**Background**

Inspection crews look at power lines, turbine blades and towers from the ground or from ropes. They need an octocopter camera inspection drone that holds a long lens steady close to the object. On other days it should lift a load. It is a premium product, and reliability matters more than price. The maker is a small machining and sheet-metal shop that bonds its own frames.

**Goals**

- Carry an SLR camera with a 200 mm lens, up to 2 kg, on its 1/4-20 tripod thread.
- Turn the camera endlessly, look 40° up and straight down, and keep the horizon level at a 35° bank.
- Carry 20 kg in place of the camera equipment.
- Hover for 20 minutes with the camera.
- Stay up, fully loaded, when one rotor stops.

**Constraints**

- Volume: 40 a year.
- Mass ready to fly with the camera: 17.5 kg.
- Span over the turning propellers: at most 2.3 m. Height: at most 1 m.
- For transport it comes apart with one spanner. The body then fits in 850 x 850 x 1,000 mm, and no loose piece is longer than 1 m.
- Landings at 1 m/s, also with the full load, leave nothing bent.
- It flies in rain.
- Supply: 44.4 V, to suit the crews' chargers.
- The shop cannot lay up carbon laminate, and the volume pays for simple moulds only, not for press or injection tools.

## Design

**What the loads ask**

I estimate 21.9 kg ready to fly. The camera and its gimbal are about 4.6 kg of that, so with 20 kg in their place the aircraft weighs 37.3 kg, or 366 N. If the crew leaves the gimbal on, it is 41.9 kg.

Two cases size most of the structure. One is full thrust on an arm. The other is a landing at 1 m/s with 41.9 kg on the skids.

**Eight rotors in one ring**

The eight rotors can stand in a flat ring or as four coaxial pairs. Within 2.3 m, pairs could swing propellers of about 0.93 m and would have more disc area. But at 78 N each motor would then need about 1.85 x 0.93 / 0.544 = 3.2 N·m, and one failed arm would take two rotors with it.

I choose the ring, with 544 mm folding propellers, their blades bought, on a 1,534 mm circle. Neighbouring hubs are 587 apart, so the tips clear by 43.

Each rotor is expected to lift 78 N at 6,200 rpm for 1.85 N·m. The motor gives 1.2 N·m continuously and 1.9 at peak. Eight rotors lift 624 N, 1.7 times the loaded weight. If one stops, the other seven can still share the 366 N without tilting or yawing the aircraft. The three of its own hand then carry half of it, and the busiest rotors lift about 65 N at 1.54 N·m. That is above the continuous rating, so it is a way to land and not to carry on.

**A hub that is two thin skins**

At full thrust an arm brings 78 N x 0.52 m = 41 N·m to the edge of the hub. A single 3 mm plate, 42 wide there, would see 640 MPa. The same metal as two 1.5 mm plates with their middles 35.5 apart carries it as a couple of 1.14 kN, or 18 MPa.

The plates are laser-cut 6061. They are bonded and screwed to eight turned and milled root blocks, with six webs between them. Over each leg a milled block replaces the web, so that the leg's screws clamp both plates.

**Arms that plug in**

Hinged arms would keep everything in one piece. But each hinge would need to hold about 40 N·m without play, the leads would have to bend through it, and the body would be carried with all eight arms on it.

Instead each arm ends in a 26 mm sleeve that enters its root by 75 mm. A pin sets it upright, a connector mates over the last 12 mm, and a hand screw with a jam nut locks it. The pin stands above clockwise arms and below counter-clockwise ones, so an arm of the wrong hand does not go home upright.

The tube is 7075, 22 x 1. Beyond the sleeve it sees 34 N·m, or 103 MPa, and its tip rises about 8 mm. The motor mount is a hollow pod with a neck and a tube socket. Milling it from solid would waste most of the block, so it is investment cast in A356 and milled on its seats.

**Landing on springy skids**

Legs and brace are 25 mm tube, and the skids are 728 apart. The tail of the turning gimbal, with its cable loop, sweeps a radius of about 250, or 265 with the post slid fully back, and the legs stand about 280 out at that height.

Skids and rubber feet together are the spring. I estimate 21 mm of stroke at 41.9 kg, against 22.5 mm under the cast tees. Stopping 21 J in that stroke takes 2 kN, or 500 N a foot. At 201 mm from the bush this bends the skid with 100 N·m. A 20 x 1.2 tube then sees 319 MPa, and about 380 where a screw hole pierces its upper wall. 6061 yields at about 276, so the skids are 7075.

**Steadying a long lens**

Geared servos are small and strong, but 0.1° of backlash moves the aim 17 mm at 10 m. I use three direct-drive motors, 0.42 N·m lasting and 1.2 peak, with no reducer.

They can only do this with a balanced load: 2 kg standing 30 mm off an axis already needs 0.59 N·m. So the post slides on the pan arm, the crossbar on its posts, the shelf sideways and the camera plate fore and aft.

- **Tilt:** about 0.01 kg·m², brought to 100°/s in 0.1 s, needs 0.17 N·m. A second bearing carries the far side.
- **Roll:** about 0.025 kg·m², brought to 30°/s in 0.1 s, needs 0.13 N·m.
- **Pan:** about 0.1 kg·m², brought to 200°/s in 0.5 s, needs 0.7 N·m, within the peak.

The roll bearings have the hardest work, with about 3.5 kg hanging 200 in front of them. Spaced 52.5 apart, the front one takes 34.3 x 252.5 / 52.5 = 165 N per g, and its 2.9 kN is reached at 17 g. The spacing of the other two modules, 32.5, would reach it at 12 g. A spacer ring and a longer shaft make the difference.

Pan arm and post are milled boxes with bonded lids, for stiffness in twist. The whole gimbal stands on eight silicone dampers in compression. If they tear, the carrier plate under them catches it.

**Power, leads and rain**

Two bought six-cell packs of 24 Ah in series give 44.4 V and 1,066 Wh. They are 110 wide, which leaves 10 between them for the gimbal's leads and 3.7 to the tray posts. A 300 A fuse joins them, and each arm has its own 40 A fuse on the distribution board. The pan axis passes its wires through an 18-way slip ring. Roll and tilt turn less than a full circle, so flat looms run through their hollow shafts.

Dome and belly are vacuum-formed ASA over simple moulds, lapped on rubber strips. The plinth and the satellite receiver's tower are printed PA12. The belly, pod covers and gimbal covers have drains.

**Building and servicing**

The lower plate takes roots, webs and board. Belly and landing gear follow, then the upper plate closes the hub. Arms and gimbal are built aside.

The gimbal hangs on a bayonet before its two levers go in, so nobody holds it while turning screws. The motor's leads have slack in the pod, and the controller's lead has slack in the arm tube, so the pod cover can be lowered to unplug the motor.

**Check against the brief**

- Camera of 2 kg on 1/4-20: met. The drawn one weighs 1.72 kg, and 0.28 kg more could stand 150 mm off an axis before it took the lasting 0.42 N·m.
- Camera movement: met, but a clear view 40° up is missed. Pan is endless, tilt goes 45° up and 135° down, roll 42° each way. Looking sideways, the legs cross the picture, and from about 25° up the propellers reach into it. Looking straight down while turned sideways, the camera has the brace in its picture. Seeing past the propellers at 40° takes a camera 1.04 m x (tan 40° - tan 25°) = 0.39 m lower, which breaks the height limit. Will pictures through turning blades, or with legs and brace in them, do for the buyer?
- Steady long lens: not shown. The dampers' natural frequency is to be worked out against the rotors' 61 turns a second in hover, and the picture tested in flight.
- 20 kg load: met on calculated thrust, which is 1.7 times the weight. The thrust is to be tested.
- 20 minutes: not shown. I estimate 45 A for 8 x 23 N, which is 57 A at 21.9 kg, and four fifths of 24 Ah then last 0.8 x 24 / 57 = 0.337 hours. Packs of 16 Ah would save 1.9 kg and draw 50 A, but last only 15 minutes with a fifth kept back. The 0.337 hours are 1% over on an estimated current, and the electronics' 30 W use that up. So mass must come off or the packs must hold more for their weight, and the hover is to be timed.
- One rotor stopped: lift met by calculation, with 65 of 78 N on the busiest rotors. How long their motors bear 1.54 N·m without overheating is still to be worked out. That and control are to be tested.
- Mass 17.5 kg: missed, at about 21.9 kg. Aluminium in place of laminate is only about 1.2 kg of the excess, as all sheets and tubes together weigh about 2.7. Will the buyer accept 21.9 kg?
- Span and height: met, 2,078 and 902 mm.
- Transport: met. The body is 759 x 706 x 902, and an arm is 831 long at most. The spanner is for the jam nuts.
- Landing at 1 m/s: to be tested, on four feet and on two. Fully loaded, only 1.5 mm of stroke is left, and the sum assumes that the rotors still bear the weight and that four feet touch together. Without their lift the stroke would be 26 mm and the tees would strike, so the feet must become higher. On the front feet alone, about 370 N each would bring legs of 6061 to their yield: 120 N·m over 0.326 m. By then each leg has bent by 120 N·m x 0.40 m / (69 GPa x 5,440 mm⁴) = 0.13 rad, which lifts its front foot by 42 mm, and skid and foot have given 15. Both sides together stop 370 N x 0.057 m = 21 J, which is all that the landing brings. So the legs are 7075 like the skids, which is hardly stiffer and yields at 370 x 503 / 276 = 670 N. The tees' cast spigots see 120 N·m / 832 mm³ = 144 MPa, and A356 yields at about 190. The drop test must include this landing.
- Rain: to be tested.
- 44.4 V: met, with 2 x 22.2 V. The crews must say whether their chargers take six-cell packs.
- 40 a year with simple moulds: met, as only castings, ASA covers and rubber pieces need any. Cost: not costed.

The other weak spots are in the gimbal. In a hard landing I estimate 200 MPa in the post's motor ring, of 240 allowed, and the roll bar's ribs are just under yield. The bar needs shallower pockets or thicker ribs first. Both need a drop test.

The design is not to be released until the changes and sums named above are made, the tests are passed, and the buyer has answered on view and weight and the crews on their chargers.

design.py (build123d, millimetres) builds the pieces and their assembly, and ends with product, the parts list, where each made piece names the folder of its shop programs. Its other words: bodies: what moves as one, the first standing still; joins: how the copies of a body hold; joints: a tree, each at 0 in the pose drawn; cables: drawn only; order: each copy with the way it comes from, and how far; show: about six seconds of the product at work; in_place: wound, tied or threaded where it sits; yearly: how many are made in a year; spec: the ratings, loads, sizes and flows of such a product; turn: leaves its place by turning; drives: what moves each axis; tools: tool points with their payload; balances: it walks, flies, swims or balances; tolerances: datums, sizes and fits that matter, by piece. Part 1 of 5:

FILE: design.py
"""Eight-rotor inspection drone with plug-in arms and a three-axis camera gimbal."""

import math

from build123d import *


# ---------------------------------------------------------------- airframe
ARMS = 8
MOTOR_RADIUS = 767
Z_ARM = 672  # plane of the arm tubes
ARM_ANGLES = [(k + 0.5) * 360 / ARMS for k in range(ARMS)]
PROP_ANGLES = [115, 148, 30, 65, 111, 171, 14, 65]
PROP_SAG = [7, 0, -3, -7, -2, -2, 3, 5]
LOCK_ANGLES = [0, -60, 60, 180, 0, 60, -60, 0]  # where each lock's handle ends up, from its arm
PITCH = {2: 0.4, 3: 0.5, 4: 0.7, 5: 0.8, 6: 1.0, 8: 1.25}  # ISO metric coarse
CLEAR = {2: 2.4, 3: 3.4, 4: 4.5, 5: 5.5, 6: 6.6, 8: 8.4}
LEAD_IN = 0.5

# hub: two plates with root blocks and webs between them
PLATE_T, HUB_GAP = 1.5, 34
HUB_FACE = HUB_GAP / 2 + PLATE_T  # outer faces of the plates, from the arm plane
PLATE_APOTHEM, LOBE_END, LOBE_HALF, SPOKE_W = 203, 247, 21, 22
WEB_T, WEB_APOTHEM, WEB_LENGTH, WEB_TAB, WEB_TAB_PITCH, WEB_PLAY = 1.2, 185, 95, 12, 50, 0.3
WEB_ANGLES = [k * 360 / ARMS for k in range(ARMS) if k % 4]  # over each leg a block stands in place of the web
LEG_BLOCK, LEG_BLOCK_WING_T, LEG_BLOCK_BORE = (33, 26), 3, 14
SPOKE_HOLE_R = 135  # tray posts and belly standoffs stand on the spokes
BOARD_D, BOARD_T, BOARD_HOLE_R, BOARD_STANDOFF = 116, 2.0, 50, 10
BOARD_OUT_R, BOARD_OUT_PITCH = 43, 7.2  # pins of the eight arms' XT60 sockets
BOARD_INLET, BOARD_WAY_D, BOARD_OUT_HOLE = [(24.5, 0), (-24.5, 0)], 30, 2.7  # plus, minus; the main leads rise through the way, and are bolted on from above
TERMINAL_D, TERMINAL_H, TERMINAL_SHANK_D, BOARD_INLET_HOLE = 12, 9, 8, 8.1
LUG_D, LUG_T, LUG_REACH, LUG_CRANK, LUG_DROP, CONTACT_WASHER_T = 9, 1.6, 23.5, 16, 15, 1.4  # tube lugs for 16 mm2: the straight one's reach, and the angled one's crank and drop
BOARD_AUX_R, BOARD_FUSE_R, BOARD_PEG_R, BOARD_PEG_HOLE = 51.5, 36, 34.8, 2.4  # each arm's fuse holder has a peg beside its pins
BOARD_AUX_ANGLES = {"gimbal": 90, "payload": 180, "avionics": 0, "sense": -90}  # the small plugs stand between the arms' sockets
DECK_W, DECK_STANDOFF, DECK_HOLE_PITCH = 124, 10, 108
DOME_STANDOFF, BELLY_STANDOFF = 45, 35
AERIALS, AERIAL_LENGTH, AERIAL_HOLE_D = [(0, 178), (42, 178), (-42, 178)], 70, 14  # telemetry and two for control, under the metal plates and behind the packs

# arm root, in radii along the arm
ROOT_START, ROOT_END, ROOT_D, ROOT_WAIST_D, ROOT_NOSE_D = 186, 296, 52, 24, 29.5
ROOT_COLLARS, ROOT_COLLAR_W, ROOT_WAIST_END = [(186, 193), (234, 243)], 39, 219
ROOT_SCREW_Y, KEY_AT, KEY_D, KEY_LENGTH, KEY_FLARE = 15, 239, 3, 6, (4, 7)  # the pin is in its slot 15 before home, and the plug meets its socket 12 before
KEY_SIDES = (1, -1)  # the pin stands above a clockwise arm and below a counter-clockwise one, so that an arm goes upright into its own kind of root only
LOCK_AT, LOCK_BOSS_D, LOCK_BOSS_W, LOCK_FLAT_Z, LOCK_SEAT_Z, LOCK_SEAT_W = 283, 40, 13, 19, 12, 6.5
LOCK_D, LOCK_PITCH, LOCK_THREAD, LOCK_STEM, LOCK_BEND_R, LOCK_HANDLE = 6, 0.75, 11, 13, 9, 12
SLEEVE_D, SLEEVE_PLAY, SLEEVE_START, SLEEVE_END, SLEEVE_CUFF_D = 26, 0.08, 221, 330, 25.6
CONNECTOR_D, CONNECTOR_NOSE_D, SOCKET_AT, PLUG_AT = 20, 14, (183.5, 220), (208, 229, 245)
SOCKET_SCREW_PITCH, PLUG_SHOULDER_D = 30, 18.5
TUBE_D, TUBE_WALL, TUBE_FLOOR, TUBE_END_GAP = 22, 1, 250, 1.5  # the tube stops short of both sockets' floors, so that it slides until the pin holes meet
DOWEL_D, ARM_PIN_LENGTH, CUFF_PIN_AT, MOUNT_PIN_AT = 3, 26, 313, -92  # a cross pin at each end of the tube sets the motor upright and backs up the bond; the reamer is run through both pieces at assembly
GLUE, BOND, PIN_BOND = 0.1, 0.2, 0.05  # play of bonded seats: in general, round a drawn tube, and round a ground pin

# motor mount, about the motor's axis on the arm plane
POD_D, POD_WALL, POD_BOTTOM, POD_TOP, POD_ROOF, POD_EDGE_R, POD_COVER_T = 72, 2, -12.5, 6, 3, 1.5, 1.2
POD_SCREW_R, POD_BOSS_D = 31, 7.5
MOUNT_SOCKET_END, MOUNT_SOCKET_D, MOUNT_WAY_D, MOUNT_WAY_Z = -54, TUBE_D + BOND, 12, -3.5
NECK_ROWS = [(-114, 13, 13, 13), (-100, 13.1, 13.2, 13.1), (-86, 13.4, 14.2, 13.4), (-72, 13.8, 16, 13.6), (-58, 14, 15.6, 13.6),
             (-44, 14.5, 10.5, 12.8), (-34, 15, 5.6, 11.8), (-26, 15, 4.5, 11)]  # x, half width, above and below the axis
KEEL, KEEL_W = [(-84, -12), (-76, -23), (-56, -23), (-44, -11)], 9
TIP_LAMP_W, TIP_LAMP_H = 12, 9
MOTOR_D, MOTOR_H, MOTOR_PCD, MOTOR_LEAD_AT, MOTOR_LEAD_D = 67, 34, 32, (0, 23), 16  # the motor's plug passes the hole of its leads
# The controller takes the inner half of the pod. In the outer half the motor's leads lie in a bow, which lets the cover come 35 off before they are unplugged
ESC, ESC_X, PHASE_PLUG_D, PHASE_PLUG_LENGTH, PHASE_PLUG_NOSE, PHASE_PLUG_Y, PHASE_BOW_R = (30, 36, 12), -13, 11.5, 9, (9.5, 7), -10, 13
TUBE_START = TUBE_FLOOR + TUBE_END_GAP
TUBE_LENGTH = MOTOR_RADIUS + MOUNT_SOCKET_END - TUBE_END_GAP - TUBE_START

# folding propeller, 544 across with 235 of pitch: 23 N at 3,400 rpm and 0.56 N m, 49 N at 4,900 rpm and 1.15 N m, 78 N at 6,200 rpm and 1.85 N m
# at that speed a blade pulls 1.1 kN, and its carbon neck bears 190 MPa of 600
PROP_D, PIVOT_R, HUB_SCREW_R, SPIGOT_D, SPIGOT_HOLE_D = 544, 21, 7.5, 4, 4.1
HUB_LENGTH, HUB_W, HUB_LOWER_T, HUB_UPPER_T = 60, 22, 5, 2
# Each eye turns on a clamped stainless bush between two polymer thrust washers. A disc spring under them presses with 140 N; it is 0.2 from flat, which it bears
EYE_D, EYE_T, EYE_PLAY, BUSH_D, BUSH_H = 17, 4.2, 0.1, 8, 6
THRUST_D, THRUST_T, SHIM_D, SHIM_T, DISC_D, DISC_BORE, DISC_T = 15, 0.5, 14, 0.2, 16, 8.2, 0.4
DISC_H = BUSH_H - EYE_T - 2 * THRUST_T - SHIM_T
BLADE_FOLD = (-100, 133)  # of a counter-clockwise blade, from the motor's bell to the hub's spacer
BLADE_ROWS = [(25, 12.5, 0, 3.8, 6), (33, 15, 2, 4, 7), (45, 24, 12, 4.3, 9), (61, 40, 19, 3.8, 11), (79, 50, 21, 3.4, 12), (103, 47, 18.5, 3.1, 12),
              (133, 40, 15, 2.8, 11.5), (168, 33, 12.5, 2.4, 10.5), (203, 27, 10.5, 2, 9.5), (236, 21, 9, 1.7, 8), (258, 16, 8.5, 1.4, 6.5),
              (PROP_D / 2 - 0.1, 10, 8, 1.2, 4)]  # radius, chord, pitch angle, thickness, leading edge ahead of the pivot
BLADE_CAMBER, BLADE_EDGE, BLADE_DROP = 0.035, 0.7, 0.1  # the drop keeps the neck clear of the upper thrust washer

# ---------------------------------------------------------------- covers
SKIN, SEAM, TIP_CUT, NOSE_HALF = 1.4, 0.25, 276, 54
DOME_TOP, BELLY_DEPTH = HUB_FACE + DOME_STANDOFF + SKIN, HUB_FACE + BELLY_STANDOFF + SKIN
# height from the arm plane; radius on a lobe, between two lobes and at the nose; how pointed the lobes are
DOME_ROWS = [(-6, 290, 237, 254, 2.4), (0, 288, 236, 253, 2.4), (9, 284, 230, 250, 2.2), (18, 275, 220, 241, 1.7), (28, 252, 204, 226, 1.2), (38, 226, 186, 211, 1),
             (48, 198, 168, 196, 0.9), (57, 170, 151, 176, 0.9), (62, 150, 141, 153, 1), (DOME_TOP, 135, 135, 135, 1)]
BELLY_ROWS = [(-6, 290, 237, 254, 2.4), (0, 288, 236, 253, 2.4), (9, 284, 232, 251, 2.2), (18, 274, 224, 244, 1.8), (28, 250, 209, 226, 1.4), (38, 222, 191, 202, 1.1),
              (46, 194, 173, 179, 1), (51, 171, 160, 163, 1), (BELLY_DEPTH, 149, 149, 149, 1)]
LOBE_POINTS = 12
NOSE_RIBS, NOSE_RIB_SPREAD = {28: 7, 38: 11, 48: 11, 57: 9, 62: 4}, 3.5  # a crest on each front lobe of the dome: how far it stands out at each height, and its spread in degrees
NOSE_LOW, NOSE_HIGH = DOME_ROWS[3], DOME_ROWS[6]  # the nose is flat between these rows
NOSE_SLOPE = math.degrees(math.atan2(NOSE_HIGH[0] - NOSE_LOW[0], NOSE_LOW[3] - NOSE_HIGH[3]))
NOSE_Y, NOSE_Z = -(NOSE_LOW[3] + NOSE_HIGH[3]) / 2, (NOSE_LOW[0] + NOSE_HIGH[0]) / 2
WINDOW_W, WINDOW_H, WINDOW_T, WINDOW_LAP, WINDOW_GLUE, LAMP_GLUE = 92, 44, 2, 5, 0.35, 0.2
DOME_OPENING, DOME_SCREW_PITCH, COVER_HOLE_D = (92, 124), (108, 144), 4
BELLY_GROMMET_Y, BELLY_GROMMET_D, BELLY_GROMMET_BORE, DRAIN_PCD = 126, 35, 28, 200
LIP_W, LIP_T, LIP_GLUE, LIP_END = 12, 1.5, 0.1, 5  # a strip in the belly's rim, on which the dome laps; it ends so many degrees short of each arm
GASKET_T, GASKET_GAP, HATCH_SCREW_PITCH, HATCH_PAD_D = 3, 2, (158, 164), 10  # pads seat under the screws when the foam is squeezed to the gap
HATCH_KEY = 6  # the rear screws stand so much further back: the hatch carries the compass, and fits one way only
FLANGE, FLANGE_R, FLANGE_H = (185, 212), 22, 8
PLINTH, PLINTH_R, PLINTH_H, PRINT_WALL = (137, 176), 10, 58, 1.6
PLINTH_EDGE_R, PLINTH_BLEND_R, PLINTH_RIDGE_H = 7, 5, 3
TOWER_FOOT, TOWER_HEAD, TOWER_H, TOWER_R, TOWER_BLEND_R = (94, 90), (83, 80), 103, 18, 4
TOWER_SCREW_PITCH, MAST_H, BUTTON_Z, BUTTON_D = (68, 64), 72, 30, 8
Z_HATCH = Z_ARM + DOME_TOP + GASKET_GAP

# ---------------------------------------------------------------- under-frame and landing gear
Z_TRAY, TRAY_T = 542, 3  # underside of the battery tray
TRAY_OUTLINE = [(133, -112), (133, -58), (188, -40), (188, 58), (128, 66), (120, 112)]  # its right half
TRAY_POST_D, TRAY_POST_THREAD = 12, 11
TRAY_POST_LENGTH = Z_ARM - HUB_FACE - Z_TRAY - TRAY_T
PACK, PACK_X, STRAP_W, STRAP_T = (110, 190, 65), 60, 30, 1.2  # each strap runs lengthwise, and is closed on the pack's front
MAT_T, TRAY_VENT, TRAY_VENT_X, TRAY_VENT_PITCH, TRAY_GROMMET_D, TRAY_GROMMET_Y = 3, (54, 40), 43, 50, 11, 84  # the mats are thicker than the heads of the carrier's screws, which lie under the packs
PAYLOAD_PITCH = (336, 72)  # four M6 nuts beside the leg brackets
CLINCH = {3: (6.3, 1.5, 4.2), 6: (11, 4, 8.7)}  # self-clinching nuts: diameter, height, hole
STOP_Y, STOP_SCREW_X, STOP_H, STOP_WALL, PLUG_X, PLUG_Y, PLUG_Z = (96, 112), 90, 12, 2, 110, 136, 11
PACK_SOCKET, PACK_SOCKET_EAR, PACK_PLUG_LENGTH, POLE_PITCH, PACK_LEAD_X = (22, 30, 14), (8, 3), 14, 14, 22
FUSE, FUSE_BODY, FUSE_STUD_PITCH = (68.6, 16.2, 1.5), (29, 19, 10.7), 50.8  # MEGA, on two M8 studs
HOLDER, HOLDER_STUD_H, HOLDER_COVER_H, HOLDER_SCREWS = (100, 28, 10), 14, 18, [(43, 9), (-43, -9)]
DAMPER_SPACER, DAMPER_H, DAMPER_HOLE_D, DAMPER_PLATE_T = 22, 14, 8, 3
CARRIER_LOBE = [(115, 38), (108, 58), (67, 58), (60, 38)]  # round each pair of dampers
CARRIER_X, CARRIER_BAR_W, CARRIER_BRIDGE_W = 88, 26, 14
Z_CARRIER = Z_TRAY - DAMPER_SPACER - DAMPER_PLATE_T
Z_GIMBAL_PLATE = Z_CARRIER + DAMPER_PLATE_T + DAMPER_H
SKID_X, SKID_Z, SKID_D, SKID_WALL, SKID_LENGTH, SKID_SCREW_Y = 364, 38, 20, 1.2, 690, 80
LEG_D, LEG_LEAN, LEG_SEAT = 25, 15.5, 20  # the leg and the brace stop LEG_SEAT short of the skid's axis
TEE_SLEEVE_D, TEE_LENGTH, TEE_LEG, TEE_BRACE, TEE_SOCKET_D, TEE_CORE_D, TEE_GATE_D, CAST_PLAY = 28, 270, 75, 54, 30.5, 16, 9, 0.5
TEE_BORE, SKID_BUSH_LENGTH, SKID_COLLAR_D, SKID_COLLAR_T = 23, 20, 29, 4  # the bore stays as cast, and the skid lies in a short rubber bush at each end of it
FOOT_LENGTH, FOOT_SOCKET, FOOT_TOP, FOOT_W, SOLE_W, SOLE_LENGTH = 40, 32, 15, 31, 17, 26
FOOT_WALL, FOOT_POCKET_DEPTH = 6, 20
BRACKET_T, BRACKET_WEB, BRACKET_MOUTH, BRACKET_SOCKET = 29, 2, 477, 54  # mouth: along the leg from the skid's axis
BRACKET_PAD, BRACKET_SCREW_X, BRACKET_SCREW_Y, SHELF_SCREW_X = (162, 203), (171, 194), 8, 149
BRACKET_PAD_T, BRACKET_WING_T = 9, 7
GEAR_PLAY, GEAR_BOLT_HOLE, TEE_BOLT_AT, TEE_BOLT_PAD = 0.1, 4.3, 38, (9, 31)  # legs and brace slide in and are bolted through, so that the gear comes apart
LEG_LENGTH = BRACKET_MOUTH + BRACKET_SOCKET - LEG_SEAT
BRACE_LENGTH = 2 * (SKID_X - LEG_SEAT)

# ---------------------------------------------------------------- gimbal
Z_PAN, Z_TILT, Y_TILT, Y_ROLL = 462, 263, -66, 169  # Z_PAN, Y_ROLL and X_TILT: where each motor housing seats on its link
PAN_SPEED, ROLL_RANGE, TILT_RANGE, STOP_MARGIN = 200, (-42, 42), (-45, 135), 1
# the motor module, along its axis from the housing's seat
MODULE_D, MODULE_PILOT_D, MODULE_PCD, HOUSING_H, RING_T = 62, 48, 56, 27, 8
FLUTES, FLUTE_D, FLUTE_R = [90 * q + a for q in range(4) for a in (-22.5, 0, 22.5)], 8, 32.5
FRAMELESS_MOTOR_OD = 50  # stator's outer diameter
FRAMELESS_MOTOR_STACK = 14  # length of the lamination stack
FRAMELESS_MOTOR_LEN = 22  # stator's length over both end windings
FRAMELESS_MOTOR_GAP_D = 35  # stator's inner diameter
FRAMELESS_MOTOR_GAP = 0.6  # air gap between rotor and stator
FRAMELESS_MOTOR_BORE = 26  # rotor's bore
FRAMELESS_MOTOR_RIM = 1.6  # bare rim on the stack's end faces, outside the windings
FRAMELESS_MOTOR_SLOTS = 18  # stator slots
FRAMELESS_MOTOR_POLES = 20  # rotor poles
FRAMELESS_MOTOR_WIRE = 1.4  # phase lead's outer diameter
STATOR_Z = 6
FRONT_BEARING, REAR_BEARING, IDLER_BEARING, REAR_BEARING_Z = (30, 42, 7), (15, 28, 7), (10, 22, 6), 24.5
ROLL_STRETCH, ROLL_WAIST_D = 20, 18  # the head overhangs the roll motor by 200, so its bearings stand 52.5 apart: both reach their static rating at 17 g
BEARING_PLAY, REAR_GRIP = 0.02, 0.008  # the thin rings are bonded and keep their clearance; the rear inner ring slides, so that the nut preloads both bearings against their shoulders
OUTPUT_Z, OUTPUT_D, OUTPUT_PILOT_D, OUTPUT_PILOT_H, OUTPUT_PCD = -12, 34, 16, 2, 23
SHAFT_END, SHAFT_BORE, SHAFT_THREAD, SLIP_RING_D, SLIP_RING_SEAT, SLIP_RING_LENGTH = 36, 9, 14, 12.5, 14.5, 28
CAP_TOP, COVER_STEP, COVER_TOP, COVER_CROWN_D, COVER_NOTCH, COVER_SCALLOP = 30, 37.5, 46, 49, 6.5, 6
COVER_DRAIN_D, COVER_DRAIN_R, COVER_DRAIN_Z, SEAL_T, SEAL_SQUEEZE = 5, 22.5, 42.5, 3, 0.75
DRIVER_Z, DRIVER_D, DRIVER_T, DRIVER_SCREW_R, PHASE_HOLE_AT, PHASE_HOLE_D = 38.5, 42, 1.6, 17.5, (0, -20), 5
MAGNET_D, MAGNET_BORE, MAGNET_T, MAGNET_SPIGOT_H = 15, 11, 2, 1.5  # the ring is centred on a spigot at the shaft's end, and the encoder's chip stands beside it
PIN_D, PIN_LENGTH, PIN_R, BUFFER_D = 4, 16, 29, 8
# links
COLUMN_D, COLUMN_BORE, COLUMN_H, COLUMN_FLOOR, COLUMN_LOCK_Z = 54, 47, 42, 4, 32
SPIGOT_PCD, SPIGOT_ENTRY = 28, 20
# The column hangs on a bayonet before its levers go in. The two pins stand at different depths under the spigot's shoulder, so it turns home one way only
BAYONET_PINS, BAYONET_TURN, BAYONET_PIN_LENGTH, BAYONET_SLOT_W, BAYONET_SLOT_HALF = [(45, 12), (225, 7)], 22, 8, 6, 4.2
COLUMN_WAIST_BORE, COLUMN_WAIST_H, COLUMN_SOCKET_Z, COLUMN_SOCKET_D, COLUMN_FLAT_Y, COLUMN_FLAT_W = 42, 21, 12.5, 12, 25.7, 16
Z_COLUMN = Z_PAN - OUTPUT_Z
SPIGOT_H = Z_GIMBAL_PLATE - Z_COLUMN - COLUMN_H
BEAM_W, BEAM_START, BEAM_WALL, BEAM_FLOOR, PAN_BACK, POST_BACK = 43, 35, 2.5, 2, 8, 24  # both beams are boxes, each closed by a bonded lid
LID_T, LID_LAND, BEAM_CORNER_R, BEAM_GROMMET, LID_DRAIN_D = 1.2, 1.5, 5.5, (18, 14), 3  # the loom's plug passes the grommet
PAN_RING_D, PAN_SLIDE, POST_RING_D, POST_FLANGE_T, POST_SCREW_PITCH = 74, 30, 68, 8, (30, 20)
POST_LENGTH, POST_MID = Z_PAN - PAN_BACK - Z_TILT, (POST_BACK - RING_T) / 2
PAN_SLOT = PAN_SLIDE + POST_SCREW_PITCH[1]
PAN_ARM_LENGTH, PAN_ROOM_END, POST_ROOM_END = Y_ROLL + POST_MID + PAN_SLOT / 2 + 6, Y_ROLL + POST_MID - PAN_SLOT / 2 - 7, POST_LENGTH - POST_FLANGE_T
POST_COLLAR_BORE = MODULE_D + 1  # the post's box runs on as a collar round the upper half of the roll motor, and carries the head's overhang past the thin ring
POST_LOOM_HOLE, POST_LID_WAY_D = (0, 135), 16  # the loom goes straight through the post, to the controller's back
CONTROLLER, CONTROLLER_AT, CONTROLLER_SCREW_PITCH, CONTROLLER_EAR = (34, 70, 18), 122, 80, (10, 2.5)
CRADLE_X, CRADLE_SPAN, CRADLE_POST_D, CRADLE_POST_LENGTH, CRADLE_POST_TOP = -12.5, 225, 16, 115, 19
POST_PIN_AT, POST_PIN_LENGTH = 11, 20  # a cross pin over each plug catches the crossbar when its clamps are open
BLOCK_T, BLOCK_HEAD_D, BLOCK_LENGTH, BLOCK_RECESS = 21, 33, 43, (11, 6.5)
X_TILT = CRADLE_X + CRADLE_SPAN / 2 + BLOCK_T / 2 - OUTPUT_Z
YOKE_H, YOKE_T, YOKE_SPAN, ROLL_BAR_T, ROLL_BAR_LENGTH, YOKE_KNEE, YOKE_SCREW_Z = 32, 14, 272, 12, 236, 137, 9
ROLL_BAR_SKIN, ROLL_BAR_POCKETS = 2.5, (-35, 35, 64)
LAP_T, LAP_START, LAP_GAP, LAP_SCREW_X, LAP_DOWEL_X = 5, 68, 0.5, (75, 94), (72, 102)  # each yoke arm is half-lapped, screwed and dowelled to the roll bar; from the bar's middle
YOKE_X = X_TILT - YOKE_SPAN / 2
YOKE_DEPTH = Y_ROLL + OUTPUT_Z - Y_TILT  # from the tilt axis to the back of the roll bar
YOKE_WINDOWS, YOKE_WINDOW_L, YOKE_WINDOW_H, YOKE_ROW_PITCH = (33, 63, 93, 123, 155, 186), 26, 10, 15
TILT_RING_D, TILT_TAIL_R, TILT_SCREW_Y, TILT_ARM_START, TILT_SCREW_Z, TILT_DOWEL_Z = 68, 46, 39, 33, 5.5, 12.5
IDLER_SEAT, IDLER_FLOAT, IDLER_SHOULDER_D, IDLER_CAP_H, AXLE_THREAD = 8, 1.5, 18, 2.5, 15  # the bearing goes in last, and is bonded where the axle's shoulder stops it
CROSSBAR_DROP, CROSSBAR_H, CROSSBAR_T, CLAMP_EYE_D, CLAMP_EAR, CLAMP_SCREW, CLAMP_EAR_T, CLAMP_SLIT = 64, 22, 13, 22, 18.5, 13.5, 15, 1.5
CLAMP_BORE, CROSSBAR_SKIN = CRADLE_POST_D + 0.15, 2.5
X_LENS, X_SENSOR, X_ANTENNA, SENSOR_SCREW_PITCH, SMA_HOLE = -9, -8, -96, 60, 6.5
SMA_TOP, SMA_WELL_D = 11, 10  # the bulkhead stands in a well, with 6.7 of thread free for the plug
SHELF_W, SHELF_Y, SHELF_H, SHELF_FLOOR, SHELF_SCREW_PITCH = 76, (-78, 40), 14, 5, 14  # y from the tilt axis
SHELF_TRAVEL, SHELF_GROOVE = 16, 1  # the shelf slides along the crossbar to balance the roll axis
SLIDE_W, SLIDE_Y, SLIDE_T, SLIDE_PLAY, SLIDE_TRAVEL, SLIDE_LEVER_AT = 60, (-61, 65), 6, 0.2, 18, (22, -53)
RISER, RISER_H, RISER_WALL, RISER_ROOF, TRIPOD_Y, TRIPOD_D = (48, 40), 30, 3, 7.5, 45, 6.35
Z_SHELF = Z_TILT - CROSSBAR_DROP + CROSSBAR_H / 2
Z_CAMERA = Z_SHELF - SHELF_GROOVE + SHELF_FLOOR + RISER_H
LENS_Z, LENS_MOUNT_Y, LENS_LENGTH, LENS_D = 45, -32, 126, 83
BAYONET = [(-6, 27), (-3, 27), (-3, 25), (0, 25)]


def polar(r, angle):
    return r * math.cos(math.radians(angle)), r * math.sin(math.radians(angle))


def circle_of(pcd, count=4, start=45):
    return [polar(pcd / 2, start + k * 360 / count) for k in range(count)]


def corners(x_pitch, y_pitch):
    return [(sx * x_pitch / 2, sy * y_pitch / 2) for sx, sy in ((1, 1), (-1, 1), (-1, -1), (1, -1))]


def mirrored(half):
    return half + [(-x, y) for x, y in half[::-1]]


def turned_by(point, angle):
    c, s = polar(1, angle)
    return point[0] * c - point[1] * s, point[0] * s + point[1] * c


def on_leg(along, outward=0):
    """x and z of a point beside the right leg's axis."""
    x, z = turned_by((outward, along), LEG_LEAN)
    return SKID_X + x, SKID_Z + z


# hole patterns that two pieces share
ROOT_SCREWS = [(sum(ROOT_COLLARS[0]) / 2, ROOT_SCREW_Y), (sum(ROOT_COLLARS[1]) / 2, -ROOT_SCREW_Y)]  # from above; mirrored in y from below
TRAY_POSTS = corners(*(2 * v for v in polar(SPOKE_HOLE_R, ARM_ANGLES[0])))
SOCKET_SCREWS = circle_of(SOCKET_SCREW_PITCH, 2, 0)
PAYLOAD_NUTS = corners(*PAYLOAD_PITCH)
BELLY_SCREWS = corners(*(2 * v for v in polar(SPOKE_HOLE_R, ARM_ANGLES[1])))
BOARD_SCREWS = circle_of(2 * BOARD_HOLE_R)
BOARD_OUTLETS = [[turned_by((BOARD_OUT_R, side * BOARD_OUT_PITCH / 2), a) for side in (1, -1)] for a in ARM_ANGLES]
BOARD_AUX = {name: polar(BOARD_AUX_R, angle) for name, angle in BOARD_AUX_ANGLES.items()}
DECK_SCREWS = corners(DECK_HOLE_PITCH, DECK_HOLE_PITCH)
DOME_SCREWS, TOWER_SCREWS = corners(*DOME_SCREW_PITCH), corners(*TOWER_SCREW_PITCH)
HATCH_SCREWS = [(x, y + HATCH_KEY * (y > 0)) for x, y in corners(*HATCH_SCREW_PITCH)]
BRACKET_SCREWS = [p for x in BRACKET_SCREW_X for p in corners(2 * x, 2 * BRACKET_SCREW_Y)]
LEG_BLOCK_X = sum(BRACKET_SCREW_X) / 2
WING_SCREWS = corners(2 * SHELF_SCREW_X, 2 * BRACKET_SCREW_Y)
STOP_SCREWS = [(side * STOP_SCREW_X, sum(STOP_Y) / 2) for side in (1, -1)]
CARRIER_SCREWS, DAMPERS = corners(2 * CARRIER_X, 36), corners(155, 92) + corners(197, 92)
POD_SCREWS, MOTOR_SCREWS = circle_of(2 * POD_SCREW_R), circle_of(MOTOR_PCD)
HUB_SCREWS, PIVOTS = circle_of(2 * HUB_SCREW_R, 2, 0), circle_of(2 * PIVOT_R, 2, 0)
MODULE_SCREWS, OUTPUT_SCREWS, DRIVER_SCREWS = circle_of(MODULE_PCD), circle_of(OUTPUT_PCD), circle_of(2 * DRIVER_SCREW_R, 2, 0)
COVER_SCREWS = circle_of(MODULE_PCD, 2, 0)
CONTROLLER_SCREWS = [(0, CONTROLLER_AT + side * CONTROLLER_SCREW_PITCH / 2) for side in (1, -1)]
COLUMN_LOCKS = [-90, 180]
TILT_STOP = math.degrees(math.asin((BLOCK_T + BUFFER_D) / 2 / PIN_R)) + STOP_MARGIN
ROLL_PINS = [(0, (YOKE_H + BUFFER_D) / 2 / polar(1, ROLL_RANGE[1] + STOP_MARGIN)[0])]  # over the roll bar, which meets it either way
TILT_PINS = [polar(PIN_R, TILT_RANGE[0] - TILT_STOP), polar(PIN_R, TILT_RANGE[1] + TILT_STOP)]
TILT_PLATE_SCREWS, TILT_PLATE_DOWELS = ([(side * z, TILT_SCREW_Y) for side in (1, -1)] for z in (TILT_SCREW_Z, TILT_DOWEL_Z))
LAP_SCREWS, LAP_DOWELS = [(x, side * YOKE_SCREW_Z) for x in LAP_SCREW_X for side in (1, -1)], [(x, 0) for x in LAP_DOWEL_X]
POST_SCREWS = corners(*POST_SCREW_PITCH)
DOWEL_HOLE = DOWEL_D + PIN_BOND

UP, DOWN = (Align.CENTER, Align.CENTER, Align.MIN), (Align.CENTER, Align.CENTER, Align.MAX)


def top(z):
    return Plane.XY.offset(z)


def bottom(z):
    """A face that looks down; x is kept and y is mirrored."""
    return Plane(origin=(0, 0, z), x_dir=(1, 0, 0), z_dir=(0, 0, -1))


def outline(points, plane=Plane.XY, radius=0):
    with BuildSketch(plane) as sketch:
        with BuildLine():
            Polyline(*points, close=True)
        make_face()
        if radius:
            fillet(sketch.vertices(), radius)
    return sketch.sketch


def rounded(size, radius, plane=Plane.XY, at=(0, 0)):
    with BuildSketch(plane) as sketch:
        with Locations(at):
            RectangleRounded(*size, radius)
    return sketch.sketch


def holes(plane, points, d, depth):
    with Locations(*(plane.location * Pos(*p) for p in points)):
        Cylinder(d / 2, depth, align=DOWN, mode=Mode.SUBTRACT)


def tapped(plane, points, m, depth):
    """Blind threads, with the tap drill three pitches deeper."""
    holes(plane, points, m, depth)
    holes(plane, points, m - PITCH[m], depth + 3 * PITCH[m])


def lead_in(plane, points, d):
    with Locations(*(plane.location * Pos(*p) for p in points)):
        Cone(d / 2, d / 2 + LEAD_IN, LEAD_IN, align=DOWN, mode=Mode.SUBTRACT)


def pads(plane, points, d, height):
    with Locations(*(plane.location * Pos(*p) for p in points)):
        Cylinder(d / 2, height, align=UP)


def across(x, half):
    """The front of a cross hole along y."""
    return Plane(origin=(x, -half, 0), x_dir=(1, 0, 0), z_dir=(0, -1, 0))


CENTRE = [(0, 0)]


# ================================================================ hub
def hub_outline(side):
    """What both hub plates share; side is 1 for the upper plate and -1 for the lower."""
    c, s = polar(1, ARM_ANGLES[0])
    neck = (PLATE_APOTHEM - LOBE_HALF * s) / c
    lobe = [(neck, -LOBE_HALF), (LOBE_END, -LOBE_HALF), (LOBE_END, LOBE_HALF), (neck, LOBE_HALF)]
    with BuildSketch() as plate:
        Polygon(*(turned_by(p, a) for a in ARM_ANGLES for p in lobe), align=None)
        fillet(plate.vertices(), 4)
        with Locations(*(turned_by((x, side * y), a) for a in ARM_ANGLES for x, y in ROOT_SCREWS)):
            Circle(CLEAR[3] / 2, mode=Mode.SUBTRACT)
        with Locations(*BRACKET_SCREWS):
            Circle(CLEAR[4] / 2, mode=Mode.SUBTRACT)
        with Locations(*(Rot(0, 0, a) * Pos(WEB_APOTHEM, 0) for a in WEB_ANGLES)):
            with GridLocations(0, WEB_TAB_PITCH, 1, 2):
                Rectangle(WEB_T + WEB_PLAY, WEB_TAB + WEB_PLAY, mode=Mode.SUBTRACT)
    return plate.sketch


def hub_window(inner, outer, angle):
    """The opening between two spokes."""
    c, s = polar(1, ARM_ANGLES[0])
    half = lambda x: (x * s - SPOKE_W / 2) / c
    return outline([turned_by(p, angle) for p in ((inner, -half(inner)), (outer, -half(outer)), (outer, half(outer)), (inner, half(inner)))], radius=6)


def make_lower_plate():
    with BuildPart() as plate:
        with BuildSketch():
            add(hub_outline(-1))
            Circle(36, mode=Mode.SUBTRACT)  # the pack leads rise to the board here
            for k in range(ARMS):
                add(hub_window(60, 172 if k % 4 else 158, k * 360 / ARMS), mode=Mode.SUBTRACT)
            with Locations(*BOARD_SCREWS, *BELLY_SCREWS):
                Circle(CLEAR[3] / 2, mode=Mode.SUBTRACT)
            with Locations(*TRAY_POSTS):
                Circle(CLEAR[4] / 2, mode=Mode.SUBTRACT)
            with Locations(*AERIALS):
                Circle(SMA_HOLE / 2, mode=Mode.SUBTRACT)  # SMA bulkheads
        extrude(amount=PLATE_T)
    return plate.part


def make_upper_plate():
    with BuildPart() as plate:
        with BuildSketch():
            add(hub_outline(1))
            Circle(BOARD_D / 2 + 3, mode=Mode.SUBTRACT)  # the board lifts out here
            for k in range(ARMS):
                add(hub_window(124 if k % 2 else 76, 172 if k % 4 else 158, k * 360 / ARMS), mode=Mode.SUBTRACT)
            with Locations(*DECK_SCREWS, *DOME_SCREWS, *HATCH_SCREWS):
                Circle(CLEAR[3] / 2, mode=Mode.SUBTRACT)
        extrude(amount=PLATE_T)
    return plate.part


def make_hub_web():
    with BuildPart() as web:
        with BuildSketch():
            Rectangle(WEB_LENGTH, HUB_GAP - 2 * GLUE)
            with GridLocations(WEB_TAB_PITCH, 0, 2, 1):
                Rectangle(WEB_TAB, 2 * HUB_FACE - 2 * GLUE)
            with GridLocations(42, 0, 2, 1):
                SlotOverall(34, 14, mode=Mode.SUBTRACT)  # vents, above the level of any water on the lower plate
        extrude(amount=WEB_T)
    return web.part


def make_leg_block():  # the leg's screws clamp through it, so that both plates take the leg's moment
    with BuildPart() as block:
        with BuildSketch() as plan:
            with Locations((LEG_BLOCK_X, 0)):
                Rectangle(*LEG_BLOCK)
                Rectangle(LEG_BLOCK_WING_T, WEB_LENGTH - 5)
            fillet([v for v in plan.vertices() if abs(v.X - LEG_BLOCK_X) < LEG_BLOCK_WING_T and abs(v.Y) < LEG_BLOCK[1]], 6.5)
            fillet([v for v in plan.vertices() if abs(v.X - LEG_BLOCK_X) > LEG_BLOCK[0] / 2 - 1], 2)
        extrude(amount=HUB_GAP / 2, both=True)
        holes(top(HUB_GAP / 2), [(LEG_BLOCK_X, 0)], LEG_BLOCK_BORE, HUB_GAP)
        holes(top(HUB_GAP / 2), [p for p in BRACKET_SCREWS if p[0] > 0], CLEAR[4], HUB_GAP)
    return block.part


def make_avionics_deck():
    with BuildPart() as deck:
        with BuildSketch():
            RectangleRounded(DECK_W, DECK_W, 8)
            with Locations(*DECK_SCREWS):
                Circle(CLEAR[3] / 2, mode=Mode.SUBTRACT)
            with GridLocations(0, 104, 1, 2):
                SlotOverall(80, 12, mode=Mode.SUBTRACT)  # cable ways
            RectangleRounded(24, 56, 5, mode=Mode.SUBTRACT)
        extrude(amount=PLATE_T)
    return deck.part


def make_distribution_board():
    with BuildPart() as board:
        with BuildSketch():
            Circle(BOARD_D / 2)
            for points, d in ((BOARD_SCREWS, 3.2), (CENTRE, BOARD_WAY_D), (BOARD_INLET, BOARD_INLET_HOLE), (sum(BOARD_OUTLETS, []), BOARD_OUT_HOLE),
                              ([polar(BOARD_PEG_R, a) for a in ARM_ANGLES], BOARD_PEG_HOLE)):
                with Locations(*points):
                    Circle(d / 2, mode=Mode.SUBTRACT)
        extrude(amount=BOARD_T)
    return board.part


# ================================================================ arms; the root block and sleeve lie along x at their radii
ROOT_OUTSIDE = [(ROOT_END, ROOT_NOSE_D / 2 - LEAD_IN), (ROOT_END - LEAD_IN, ROOT_NOSE_D / 2), (LOCK_AT + LOCK_BOSS_W / 2, ROOT_NOSE_D / 2),
                (LOCK_AT + LOCK_BOSS_W / 2, LOCK_BOSS_D / 2), (LOCK_AT - LOCK_BOSS_W / 2, LOCK_BOSS_D / 2), (LOCK_AT - LOCK_BOSS_W / 2, ROOT_NOSE_D / 2),
                (ROOT_COLLARS[1][1], ROOT_NOSE_D / 2), (ROOT_COLLARS[1][1], ROOT_D / 2), (ROOT_COLLARS[1][0], ROOT_D / 2), (ROOT_COLLARS[1][0], ROOT_NOSE_D / 2),
                (ROOT_WAIST_END, ROOT_NOSE_D / 2), (ROOT_WAIST_END, ROOT_WAIST_D / 2), (ROOT_COLLARS[0][1], ROOT_WAIST_D / 2), (ROOT_COLLARS[0][1], ROOT_D / 2), (ROOT_START, ROOT_D / 2)]
ROOT_INSIDE = [(ROOT_END, SLEEVE_D / 2 + LEAD_IN), (ROOT_END - LEAD_IN, SLEEVE_D / 2), (SLEEVE_START, SLEEVE_D / 2), (SLEEVE_START, CONNECTOR_D / 2), (ROOT_START, CONNECTOR_D / 2)]
ROOT_BACK = Plane(origin=(ROOT_START, 0, 0), x_dir=(0, 1, 0), z_dir=(-1, 0, 0))


def make_root_block():
    with BuildPart() as block:
        revolve(outline(ROOT_OUTSIDE + ROOT_INSIDE[::-1], Plane.XZ), Axis.X)
        flats = [(y * (ROOT_COLLAR_W + ROOT_D) / 2, z * (HUB_GAP + ROOT_D) / 2) for y, z in ((0, 1), (0, -1), (1, 0), (-1, 0))]
        with Locations(*((sum(ROOT_COLLARS[0] + ROOT_COLLARS[1]) / 4, *flat) for flat in flats)):
            Box(ROOT_COLLARS[1][1] - ROOT_START + 4, ROOT_D, ROOT_D, mode=Mode.SUBTRACT)  # the collars are squared to the faces that the hub plates bear on
        tapped(top(HUB_GAP / 2), ROOT_SCREWS, 3, 7.5)
        tapped(bottom(-HUB_GAP / 2), ROOT_SCREWS, 3, 7.5)
        holes(top(HUB_GAP / 2), [(KEY_AT, 0)], KEY_D + PIN_BOND, HUB_GAP)
        holes(ROOT_BACK, SOCKET_SCREWS, 3, ROOT_COLLARS[0][1] - ROOT_START)
        with Locations((LOCK_AT, 0, LOCK_FLAT_Z)):
            Box(2 * LOCK_BOSS_W, LOCK_BOSS_D, LOCK_BOSS_D, align=UP, mode=Mode.SUBTRACT)  # seat of the jam nut
        holes(top(LOCK_FLAT_Z), [(LOCK_AT, 0)], LOCK_D, LOCK_FLAT_Z)
    return block.part


SLEEVE_R = (SLEEVE_D - SLEEVE_PLAY) / 2
SLEEVE_CUFF = [(SLEEVE_END, SLEEVE_CUFF_D / 2 - 0.3), (SLEEVE_END - 0.3, SLEEVE_CUFF_D / 2), (ROOT_END + 1, SLEEVE_CUFF_D / 2)]
SLEEVE_SEAT = [(SLEEVE_START, SLEEVE_R - 1), (SLEEVE_START + 1, SLEEVE_R), (ROOT_END + 1, SLEEVE_R)]
SLEEVE_INSIDE = [(SLEEVE_END, (TUBE_D + BOND) / 2 + LEAD_IN), (SLEEVE_END - LEAD_IN, (TUBE_D + BOND) / 2), (TUBE_FLOOR, (TUBE_D + BOND) / 2), (TUBE_FLOOR, PLUG_SHOULDER_D / 2),
                 (PLUG_AT[2], PLUG_SHOULDER_D / 2), (PLUG_AT[2], CONNECTOR_D / 2), (SLEEVE_START, CONNECTOR_D / 2)]
KEY_SLOT_W, KEY_SLOT_END = KEY_D + 0.1, KEY_AT + 1
KEY_MOUTH = [(SLEEVE_START, KEY_FLARE[1] / 2), (SLEEVE_START + KEY_FLARE[0], KEY_SLOT_W / 2)]


def make_root_sleeve():  # slot up on a clockwise arm, slot down on a counter-clockwise one
    with BuildPart() as sleeve:
        revolve(outline(SLEEVE_CUFF + SLEEVE_SEAT[::-1] + SLEEVE_INSIDE[::-1], Plane.XZ), Axis.X)
        with Locations(*((LOCK_AT, 0, side * (LOCK_SEAT_Z + SLEEVE_D / 2)) for side in KEY_SIDES)):
            Box(LOCK_SEAT_W, SLEEVE_D, SLEEVE_D, mode=Mode.SUBTRACT)  # the lock's tip bears here
        with BuildSketch():
            with Locations((SLEEVE_START, 0)):
                SlotCenterToCenter(2 * (KEY_SLOT_END - SLEEVE_START), KEY_SLOT_W)  # takes the key pin and the plug's rib, so that both agree
            Polygon(*((x, -y) for x, y in KEY_MOUTH), *KEY_MOUTH[::-1], align=None)
        extrude(amount=SLEEVE_D, mode=Mode.SUBTRACT)
        holes(across(CUFF_PIN_AT, SLEEVE_D / 2), CENTRE, DOWEL_HOLE, SLEEVE_D)
    return sleeve.part


def make_arm_lock():
    with BuildPart() as lock:
        with BuildLine(Plane.XZ):
            FilletPolyline((0, 0), (0, LOCK_STEM + LOCK_BEND_R), (LOCK_BEND_R + LOCK_HANDLE, LOCK_STEM + LOCK_BEND_R), radius=LOCK_BEND_R)
        with BuildSketch():
            Circle(LOCK_D / 2)
        sweep()
    return lock.part


def tube_side(d):
    """Where the cross holes of a tube along z enter: points on it are (0, distance from the tube's end)."""
    return across(0, d / 2)


def make_tube(d, length, cross_holes=(), hole_d=0, wall=TUBE_WALL):
    with BuildPart() as tube:
        with BuildSketch():
            Circle(d / 2)
            Circle(d / 2 - wall, mode=Mode.SUBTRACT)
        extrude(amount=length)
        if cross_holes:
            holes(tube_side(d), cross_holes, hole_d, d)
    return tube.part


TUBE_PINS = [(0, CUFF_PIN_AT - TUBE_START), (0, MOTOR_RADIUS + MOUNT_PIN_AT - TUBE_START)]


def make_arm_tube():
    return make_tube(TUBE_D, TUBE_LENGTH, TUBE_PINS, DOWEL_HOLE)


def neck_section(x, half, above, below):
    points = [Vector(x, half * c, s * (above + below + (above - below) * s) / 2) for c, s in (polar(1, 30 * k - 90) for k in range(12))]
    return Wire([Edge.make_spline(points, periodic=True, parameters=list(range(13)))])


def pod_room():
    """The hollow under the motor, with the notch of the tip lamp."""
    with BuildPart() as room:
        with BuildSketch(top(POD_BOTTOM - 1)) as plan:
            Circle(POD_D / 2 - POD_WALL)
            with Locations(*POD_SCREWS):
                Circle(POD_BOSS_D / 2, mode=Mode.SUBTRACT)
            fillet([v for v in plan.vertices() if abs(v.Y) > 1], 1.5)
        extrude(amount=POD_TOP - POD_ROOF - POD_BOTTOM + 1)
        fillet(room.edges().group_by(Axis.Z)[-1], 1)
        with Locations((POD_D / 2, 0, POD_BOTTOM - 1)):
            Box(4 * POD_WALL, TIP_LAMP_W + 4 * GLUE, TIP_LAMP_H + 1, align=UP)
    return room.part


def mount_bore(socket_d, beyond):
    """The arm's socket and the cable way from it into the pod."""
    with BuildPart() as bore:
        pads(Plane.YZ.offset(NECK_ROWS[0][0] - beyond), CENTRE, socket_d, MOUNT_SOCKET_END - NECK_ROWS[0][0] + beyond)
        pads(Plane.YZ.offset(MOUNT_SOCKET_END), [(0, MOUNT_WAY_Z)], MOUNT_WAY_D, -MOUNT_SOCKET_END - POD_D / 2 + 3 * POD_WALL)
    return bore.part


def mount_body():
    with BuildPart() as body:
        pads(top(POD_BOTTOM), CENTRE, POD_D, POD_TOP - POD_BOTTOM)
        fillet(body.edges().sort_by(Axis.Z)[-1], POD_EDGE_R)
        add(Solid.make_loft([neck_section(*row) for row in NECK_ROWS]))
        extrude(outline(KEEL, Plane.XZ, 3), KEEL_W / 2, both=True)
    return body.part


MOUNT_SIDE = across(MOUNT_PIN_AT, NECK_ROWS[3][1])


def make_motor_mount():
    with BuildPart() as mount:
        add(mount_body())
        add(pod_room(), mode=Mode.SUBTRACT)
        add(mount_bore(MOUNT_SOCKET_D, 1), mode=Mode.SUBTRACT)
        lead_in(Plane(origin=(NECK_ROWS[0][0], 0, 0), z_dir=(-1, 0, 0)), CENTRE, MOUNT_SOCKET_D)
        holes(top(POD_TOP), MOTOR_SCREWS, CLEAR[4], POD_ROOF)  # motor base: four M4 on a 32 circle
        holes(top(POD_TOP), [MOTOR_LEAD_AT], MOTOR_LEAD_D, POD_ROOF)
        tapped(bottom(POD_BOTTOM), POD_SCREWS, 3, 7.5)
        holes(MOUNT_SIDE, CENTRE, DOWEL_HOLE, 2 * NECK_ROWS[3][1])
    return mount.part


def make_pod_cover():
    with BuildPart() as cover:
        with BuildSketch():
            Circle(POD_D / 2)
            with Locations(*POD_SCREWS):
                Circle(CLEAR[3] / 2, mode=Mode.SUBTRACT)
            with GridLocations(0, 2 * POD_SCREW_R, 1, 2):
                Circle(1.25, mode=Mode.SUBTRACT)  # drains
        extrude(amount=POD_COVER_T)
    return cover.part


# ================================================================ propellers
def hub_plate(thickness, pivot_d):
    with BuildPart() as plate:
        with BuildSketch():
            SlotOverall(HUB_LENGTH, HUB_W)
            Circle(SPIGOT_HOLE_D / 2, mode=Mode.SUBTRACT)
            with Locations(*HUB_SCREWS):
                Circle(CLEAR[3] / 2, mode=Mode.SUBTRACT)
            with Locations(*PIVOTS):
                Circle(pivot_d / 2, mode=Mode.SUBTRACT)
        extrude(amount=thickness)
    return plate.part


def make_propeller_hub():  # seats on the motor's 4 mm spigot and two M3, 15 apart
    return hub_plate(HUB_LOWER_T, 4)


def make_propeller_clamp_plate():
    return hub_plate(HUB_UPPER_T, CLEAR[4])


def camber_point(row, u):
    """The mean line of a blade section, from u = 0 at the leading edge to 1 at the trailing edge."""
    radius, chord, angle, _, ahead = row
    width, drop = polar(chord, angle)
    arch = 4 * u * (1 - u) * BLADE_CAMBER * chord * min(angle / 6, 1)
    return Vector(radius - PIVOT_R, ahead - u * width, min(angle / 6, 1) - BLADE_DROP - u * drop + arch)


def blade_section(row):
    steps = [1, 0.8, 0.6, 0.42, 0.26, 0.13, 0.04]
    half = lambda u: Vector(0, 0, 1.3 * (row[3] - BLADE_EDGE / 3) * math.sqrt(u) * (1 - u) + u * BLADE_EDGE / 2)
    points = [camber_point(row, u) + half(u) for u in steps] + [camber_point(row, 0)] + [camber_point(row, u) - half(u) for u in steps[::-1]]
    return Wire([Edge.make_spline(points, parameters=list(range(len(points)))), Edge.make_line(points[-1], points[0])])


def make_blade_ccw():  # bought, in balanced pairs
    with BuildPart() as blade:
        add(Solid.make_loft([blade_section(row) for row in BLADE_ROWS]))
        Cylinder(EYE_D / 2, EYE_T)
        Cylinder((BUSH_D + EYE_PLAY) / 2, 2 * EYE_T, mode=Mode.SUBTRACT)
    return blade.part

def make_blade_cw():
    with BuildPart() as blade:
        add(make_blade_ccw())
        mirror(about=Plane.XZ, mode=Mode.REPLACE)
    return blade.part


# ================================================================ covers
def shell_radius(row, angle):
    _, ridge, valley, nose, pointed = row
    r = valley + (ridge - valley) * ((1 - math.cos(ARMS * angle)) / 2) ** pointed
    ahead = -math.sin(angle)
    if ahead > 0.8:  # the flat nose, blended into the two front lobes
        blend = min(max((NOSE_HALF + 20 - abs(nose * math.cos(angle) / ahead)) / 20, 0), 1)
        r += (nose / ahead - r) * blend * blend * (3 - 2 * blend)
        if row in DOME_ROWS:
            r += NOSE_RIBS.get(row[0], 0) * math.exp(-((math.degrees(math.acos(ahead)) - ARM_ANGLES[0]) / NOSE_RIB_SPREAD) ** 2)
    return r


def shell_body(rows, wall=0.0):
    """The eight-lobed body of the dome or the belly; with a wall, the room inside it."""
    angles = [math.pi / 2 + 2 * math.pi * k / (ARMS * LOBE_POINTS) for k in range(ARMS * LOBE_POINTS)]
    sections = []
    for i, row in enumerate(rows):
        below, above = rows[max(i - 1, 0)], rows[min(i + 1, len(rows) - 1)]
        rise = above[0] - below[0]
        mean = (above[1] + above[2] - below[1] - below[2]) / 2 / rise
        drop = wall * (1 if row is rows[-1] else -mean / math.hypot(1, mean))
        points = []
        for a in angles:
            r, lean = shell_radius(row, a), (shell_radius(above, a) - shell_radius(below, a)) / rise
            flank = (shell_radius(row, a + 0.02) - shell_radius(row, a - 0.02)) / (0.04 * r)
            r -= wall * math.sqrt(1 + flank ** 2 + lean ** 2) + lean * drop
            points.append(Vector(r * math.cos(a), r * math.sin(a), row[0] - drop))
        sections.append(Wire([Edge.make_spline(points, periodic=True, parameters=list(range(len(points) + 1)))]))
    return Solid.make_loft(sections)


def shell_trim():
    """What is kept of a formed shell: all above the seam, less the tips that the arms pass through."""
    with BuildPart() as trim:
        with BuildSketch(top(SEAM)):
            RegularPolygon(TIP_CUT, ARMS, major_radius=False)
        extrude(amount=2 * DOME_TOP)
    return trim.part


def crown_opening():
    return rounded(DOME_OPENING, 12)


def window_opening():
    return rounded((WINDOW_W - 2 * WINDOW_LAP, round(polar(WINDOW_H - 2 * WINDOW_LAP, NOSE_SLOPE)[0])), 5, at=(0, NOSE_Y))


def make_dome():
    with BuildPart() as keep:
        add(shell_trim())
        extrude(crown_opening(), 2 * DOME_TOP, mode=Mode.SUBTRACT)
        extrude(window_opening(), 2 * DOME_TOP, mode=Mode.SUBTRACT)
        holes(top(2 * DOME_TOP), DOME_SCREWS + HATCH_SCREWS, COVER_HOLE_D, 2 * DOME_TOP)
    with BuildPart() as dome:
        add(shell_body(DOME_ROWS), clean=False)
        add(keep.part, mode=Mode.INTERSECT, clean=False)
        add(shell_body(DOME_ROWS, SKIN), mode=Mode.SUBTRACT, clean=False)
    return dome.part


BELLY_HOLES = [(TRAY_POSTS, TRAY_POST_D + 2), ([(0, BELLY_GROMMET_Y)], BELLY_GROMMET_D), (BELLY_SCREWS + circle_of(DRAIN_PCD, 3, -90), COVER_HOLE_D)]  # the last three are drains


def bracket_slots():
    with BuildSketch() as slots:
        with GridLocations(sum(BRACKET_PAD), 0, 2, 1):
            RectangleRounded(BRACKET_PAD[1] - BRACKET_PAD[0] + 6, BRACKET_T + 6, 5)
    return slots.sketch


def make_belly():  # drawn as it is formed, bottom up
    with BuildPart() as keep:
        add(shell_trim())
        extrude(bracket_slots(), 2 * DOME_TOP, mode=Mode.SUBTRACT)
        for points, d in [(AERIALS, AERIAL_HOLE_D), *BELLY_HOLES]:
            holes(top(2 * DOME_TOP), points, d, 2 * DOME_TOP)
    with BuildPart() as belly:
        add(shell_body(BELLY_ROWS), clean=False)
        add(keep.part, mode=Mode.INTERSECT, clean=False)
        add(shell_body(BELLY_ROWS, SKIN), mode=Mode.SUBTRACT, clean=False)
    return belly.part


def rim_line(z, inset):
    """A level line round the shells near their seam, so far inside their outer face; it starts between two lobes, at the rear."""
    rows = (DOME_ROWS if z > 0 else BELLY_ROWS)[:3]
    radius = lambda a, h: sum(shell_radius(row, a) * math.prod((h - other[0]) / (row[0] - other[0]) for other in rows if other is not row) for row in rows)
    points = []
    for a in (math.pi / 2 + 2 * math.pi * k / (ARMS * LOBE_POINTS) for k in range(ARMS * LOBE_POINTS)):
        r = radius(a, abs(z))
        lean, flank = radius(a, abs(z) + 0.5) - radius(a, abs(z) - 0.5), (radius(a + 0.02, abs(z)) - radius(a - 0.02, abs(z))) / (0.04 * r)
        points.append(Vector(*polar(r - inset * math.sqrt(1 + flank ** 2 + lean ** 2), math.degrees(a)), z))
    return Edge.make_spline(points, periodic=True, parameters=list(range(len(points) + 1)))


def rim_lip(angle):
    """The strip between two arms, so far round from the rear."""
    ends = [(angle + side * (ARM_ANGLES[0] - LIP_END)) / 360 * ARMS * LOBE_POINTS for side in (-1, 1)]
    sections = []
    for z in (-LIP_W / 2, -LIP_W / 4, 0, LIP_W / 4, LIP_W / 2):
        outer, inner = (Edge.make_spline([Vector(line.geom_adaptor().Value(ends[0] + k / 40 * (ends[1] - ends[0]))) for k in range(41)], parameters=list(range(41)))
                        for line in (rim_line(z, SKIN + LIP_GLUE), rim_line(z, SKIN + LIP_GLUE + LIP_T)))
        sections.append(Wire([outer, Edge.make_line(outer @ 1, inner @ 1), inner, Edge.make_line(inner @ 0, outer @ 0)]))
    with BuildPart() as lip:
        add(Solid.make_loft(sections, ruled=True), clean=False)
    return lip.part


def make_rim_lip():
    return rim_lip(360 / ARMS)


def make_nose_lip():
    return rim_lip(180)


def make_nose_window():
    with BuildPart() as window:
        extrude(rounded((WINDOW_W, WINDOW_H), 3), WINDOW_T)
    return window.part


def smaller(size, wall):
    return size[0] - 2 * wall, size[1] - 2 * wall


def make_hatch_gasket():
    with BuildPart() as gasket:
        extrude(rounded(smaller(FLANGE, 0.5), FLANGE_R), GASKET_T)
        extrude(rounded(smaller(PLINTH, 4), PLINTH_R), GASKET_T, mode=Mode.SUBTRACT)
        holes(top(GASKET_T), HATCH_SCREWS, HATCH_PAD_D + 1, GASKET_T)
    return gasket.part


def make_tower_gasket():
    with BuildPart() as gasket:
        extrude(rounded(smaller(TOWER_FOOT, 0.5 - TOWER_BLEND_R), TOWER_R + TOWER_BLEND_R), GASKET_T)
        extrude(rounded(smaller(TOWER_FOOT, 6 - TOWER_BLEND_R), TOWER_R + TOWER_BLEND_R - 5.5), GASKET_T, mode=Mode.SUBTRACT)
    return gasket.part


def plinth_body(wall, height):
    with BuildPart() as body:
        extrude(rounded(smaller(PLINTH, wall), PLINTH_R - wall), height - wall)
        fillet(body.edges().group_by(Axis.Z)[-1], PLINTH_EDGE_R - wall)
    return body.part


def ridge_section(x, height):
    with BuildSketch(Plane.YZ.offset(x)) as section:
        with Locations((-PLINTH[1] / 2, height)):
            Rectangle((PLINTH[1] - TOWER_FOOT[1]) / 2 - TOWER_BLEND_R - 2, 2 * PLINTH_EDGE_R, align=(Align.MIN, Align.MAX))
        fillet(section.vertices().group_by(Axis.X)[0].sort_by(Axis.Y)[-1], PLINTH_EDGE_R)
    return section.sketch


def make_plinth():
    with BuildPart() as ridge:  # ahead of the tower the roof rises to a low ridge
        half, eaves = PLINTH[0] / 2 - PLINTH_R, PLINTH_H - 0.5
        loft([ridge_section(-half, eaves), ridge_section(0, PLINTH_H + PLINTH_RIDGE_H), ridge_section(half, eaves)], ruled=True)
    with BuildPart() as plinth:
        extrude(rounded(FLANGE, FLANGE_R), FLANGE_H)
        fillet(plinth.edges().group_by(Axis.Z)[-1], 3.5)
        extrude(rounded(smaller(FLANGE, 2.5), FLANGE_R - 2.5), FLANGE_H - 2, mode=Mode.SUBTRACT)
        add(plinth_body(0, PLINTH_H))
        fillet(plinth.faces().filter_by(Plane.XY).sort_by(Axis.Z)[-2].inner_wires()[0].edges(), PLINTH_BLEND_R)
        add(ridge.part)
        pads(top(-GASKET_GAP), HATCH_SCREWS, HATCH_PAD_D, GASKET_GAP + FLANGE_H - 1)
        add(plinth_body(PRINT_WALL, PLINTH_H), mode=Mode.SUBTRACT)
        pads(top(PLINTH_H), CENTRE, 14, MAST_H)  # mast of the satellite receiver
        with Locations((0, 0, PLINTH_H + MAST_H)):
            Cone(7, 15, 8, align=DOWN)
        holes(top(PLINTH_H + MAST_H), CENTRE, 10, MAST_H + PRINT_WALL)
        holes(top(PLINTH_H), [(20, 0)], 12, PRINT_WALL)  # way of the arming button's plug
        holes(top(PLINTH_H), TOWER_SCREWS, CLEAR[3], PRINT_WALL)
        holes(top(FLANGE_H), HATCH_SCREWS, 3.6, FLANGE_H + GASKET_GAP)
    return plinth.part


def tower_body(wall):
    with BuildPart() as body:
        loft([rounded(smaller(TOWER_FOOT, wall), TOWER_R - wall, top(wall)), rounded(smaller(TOWER_HEAD, wall), TOWER_R - wall, top(TOWER_H - wall))])
        fillet(body.edges().group_by(Axis.Z)[-1], 9 - wall)
    return body.part
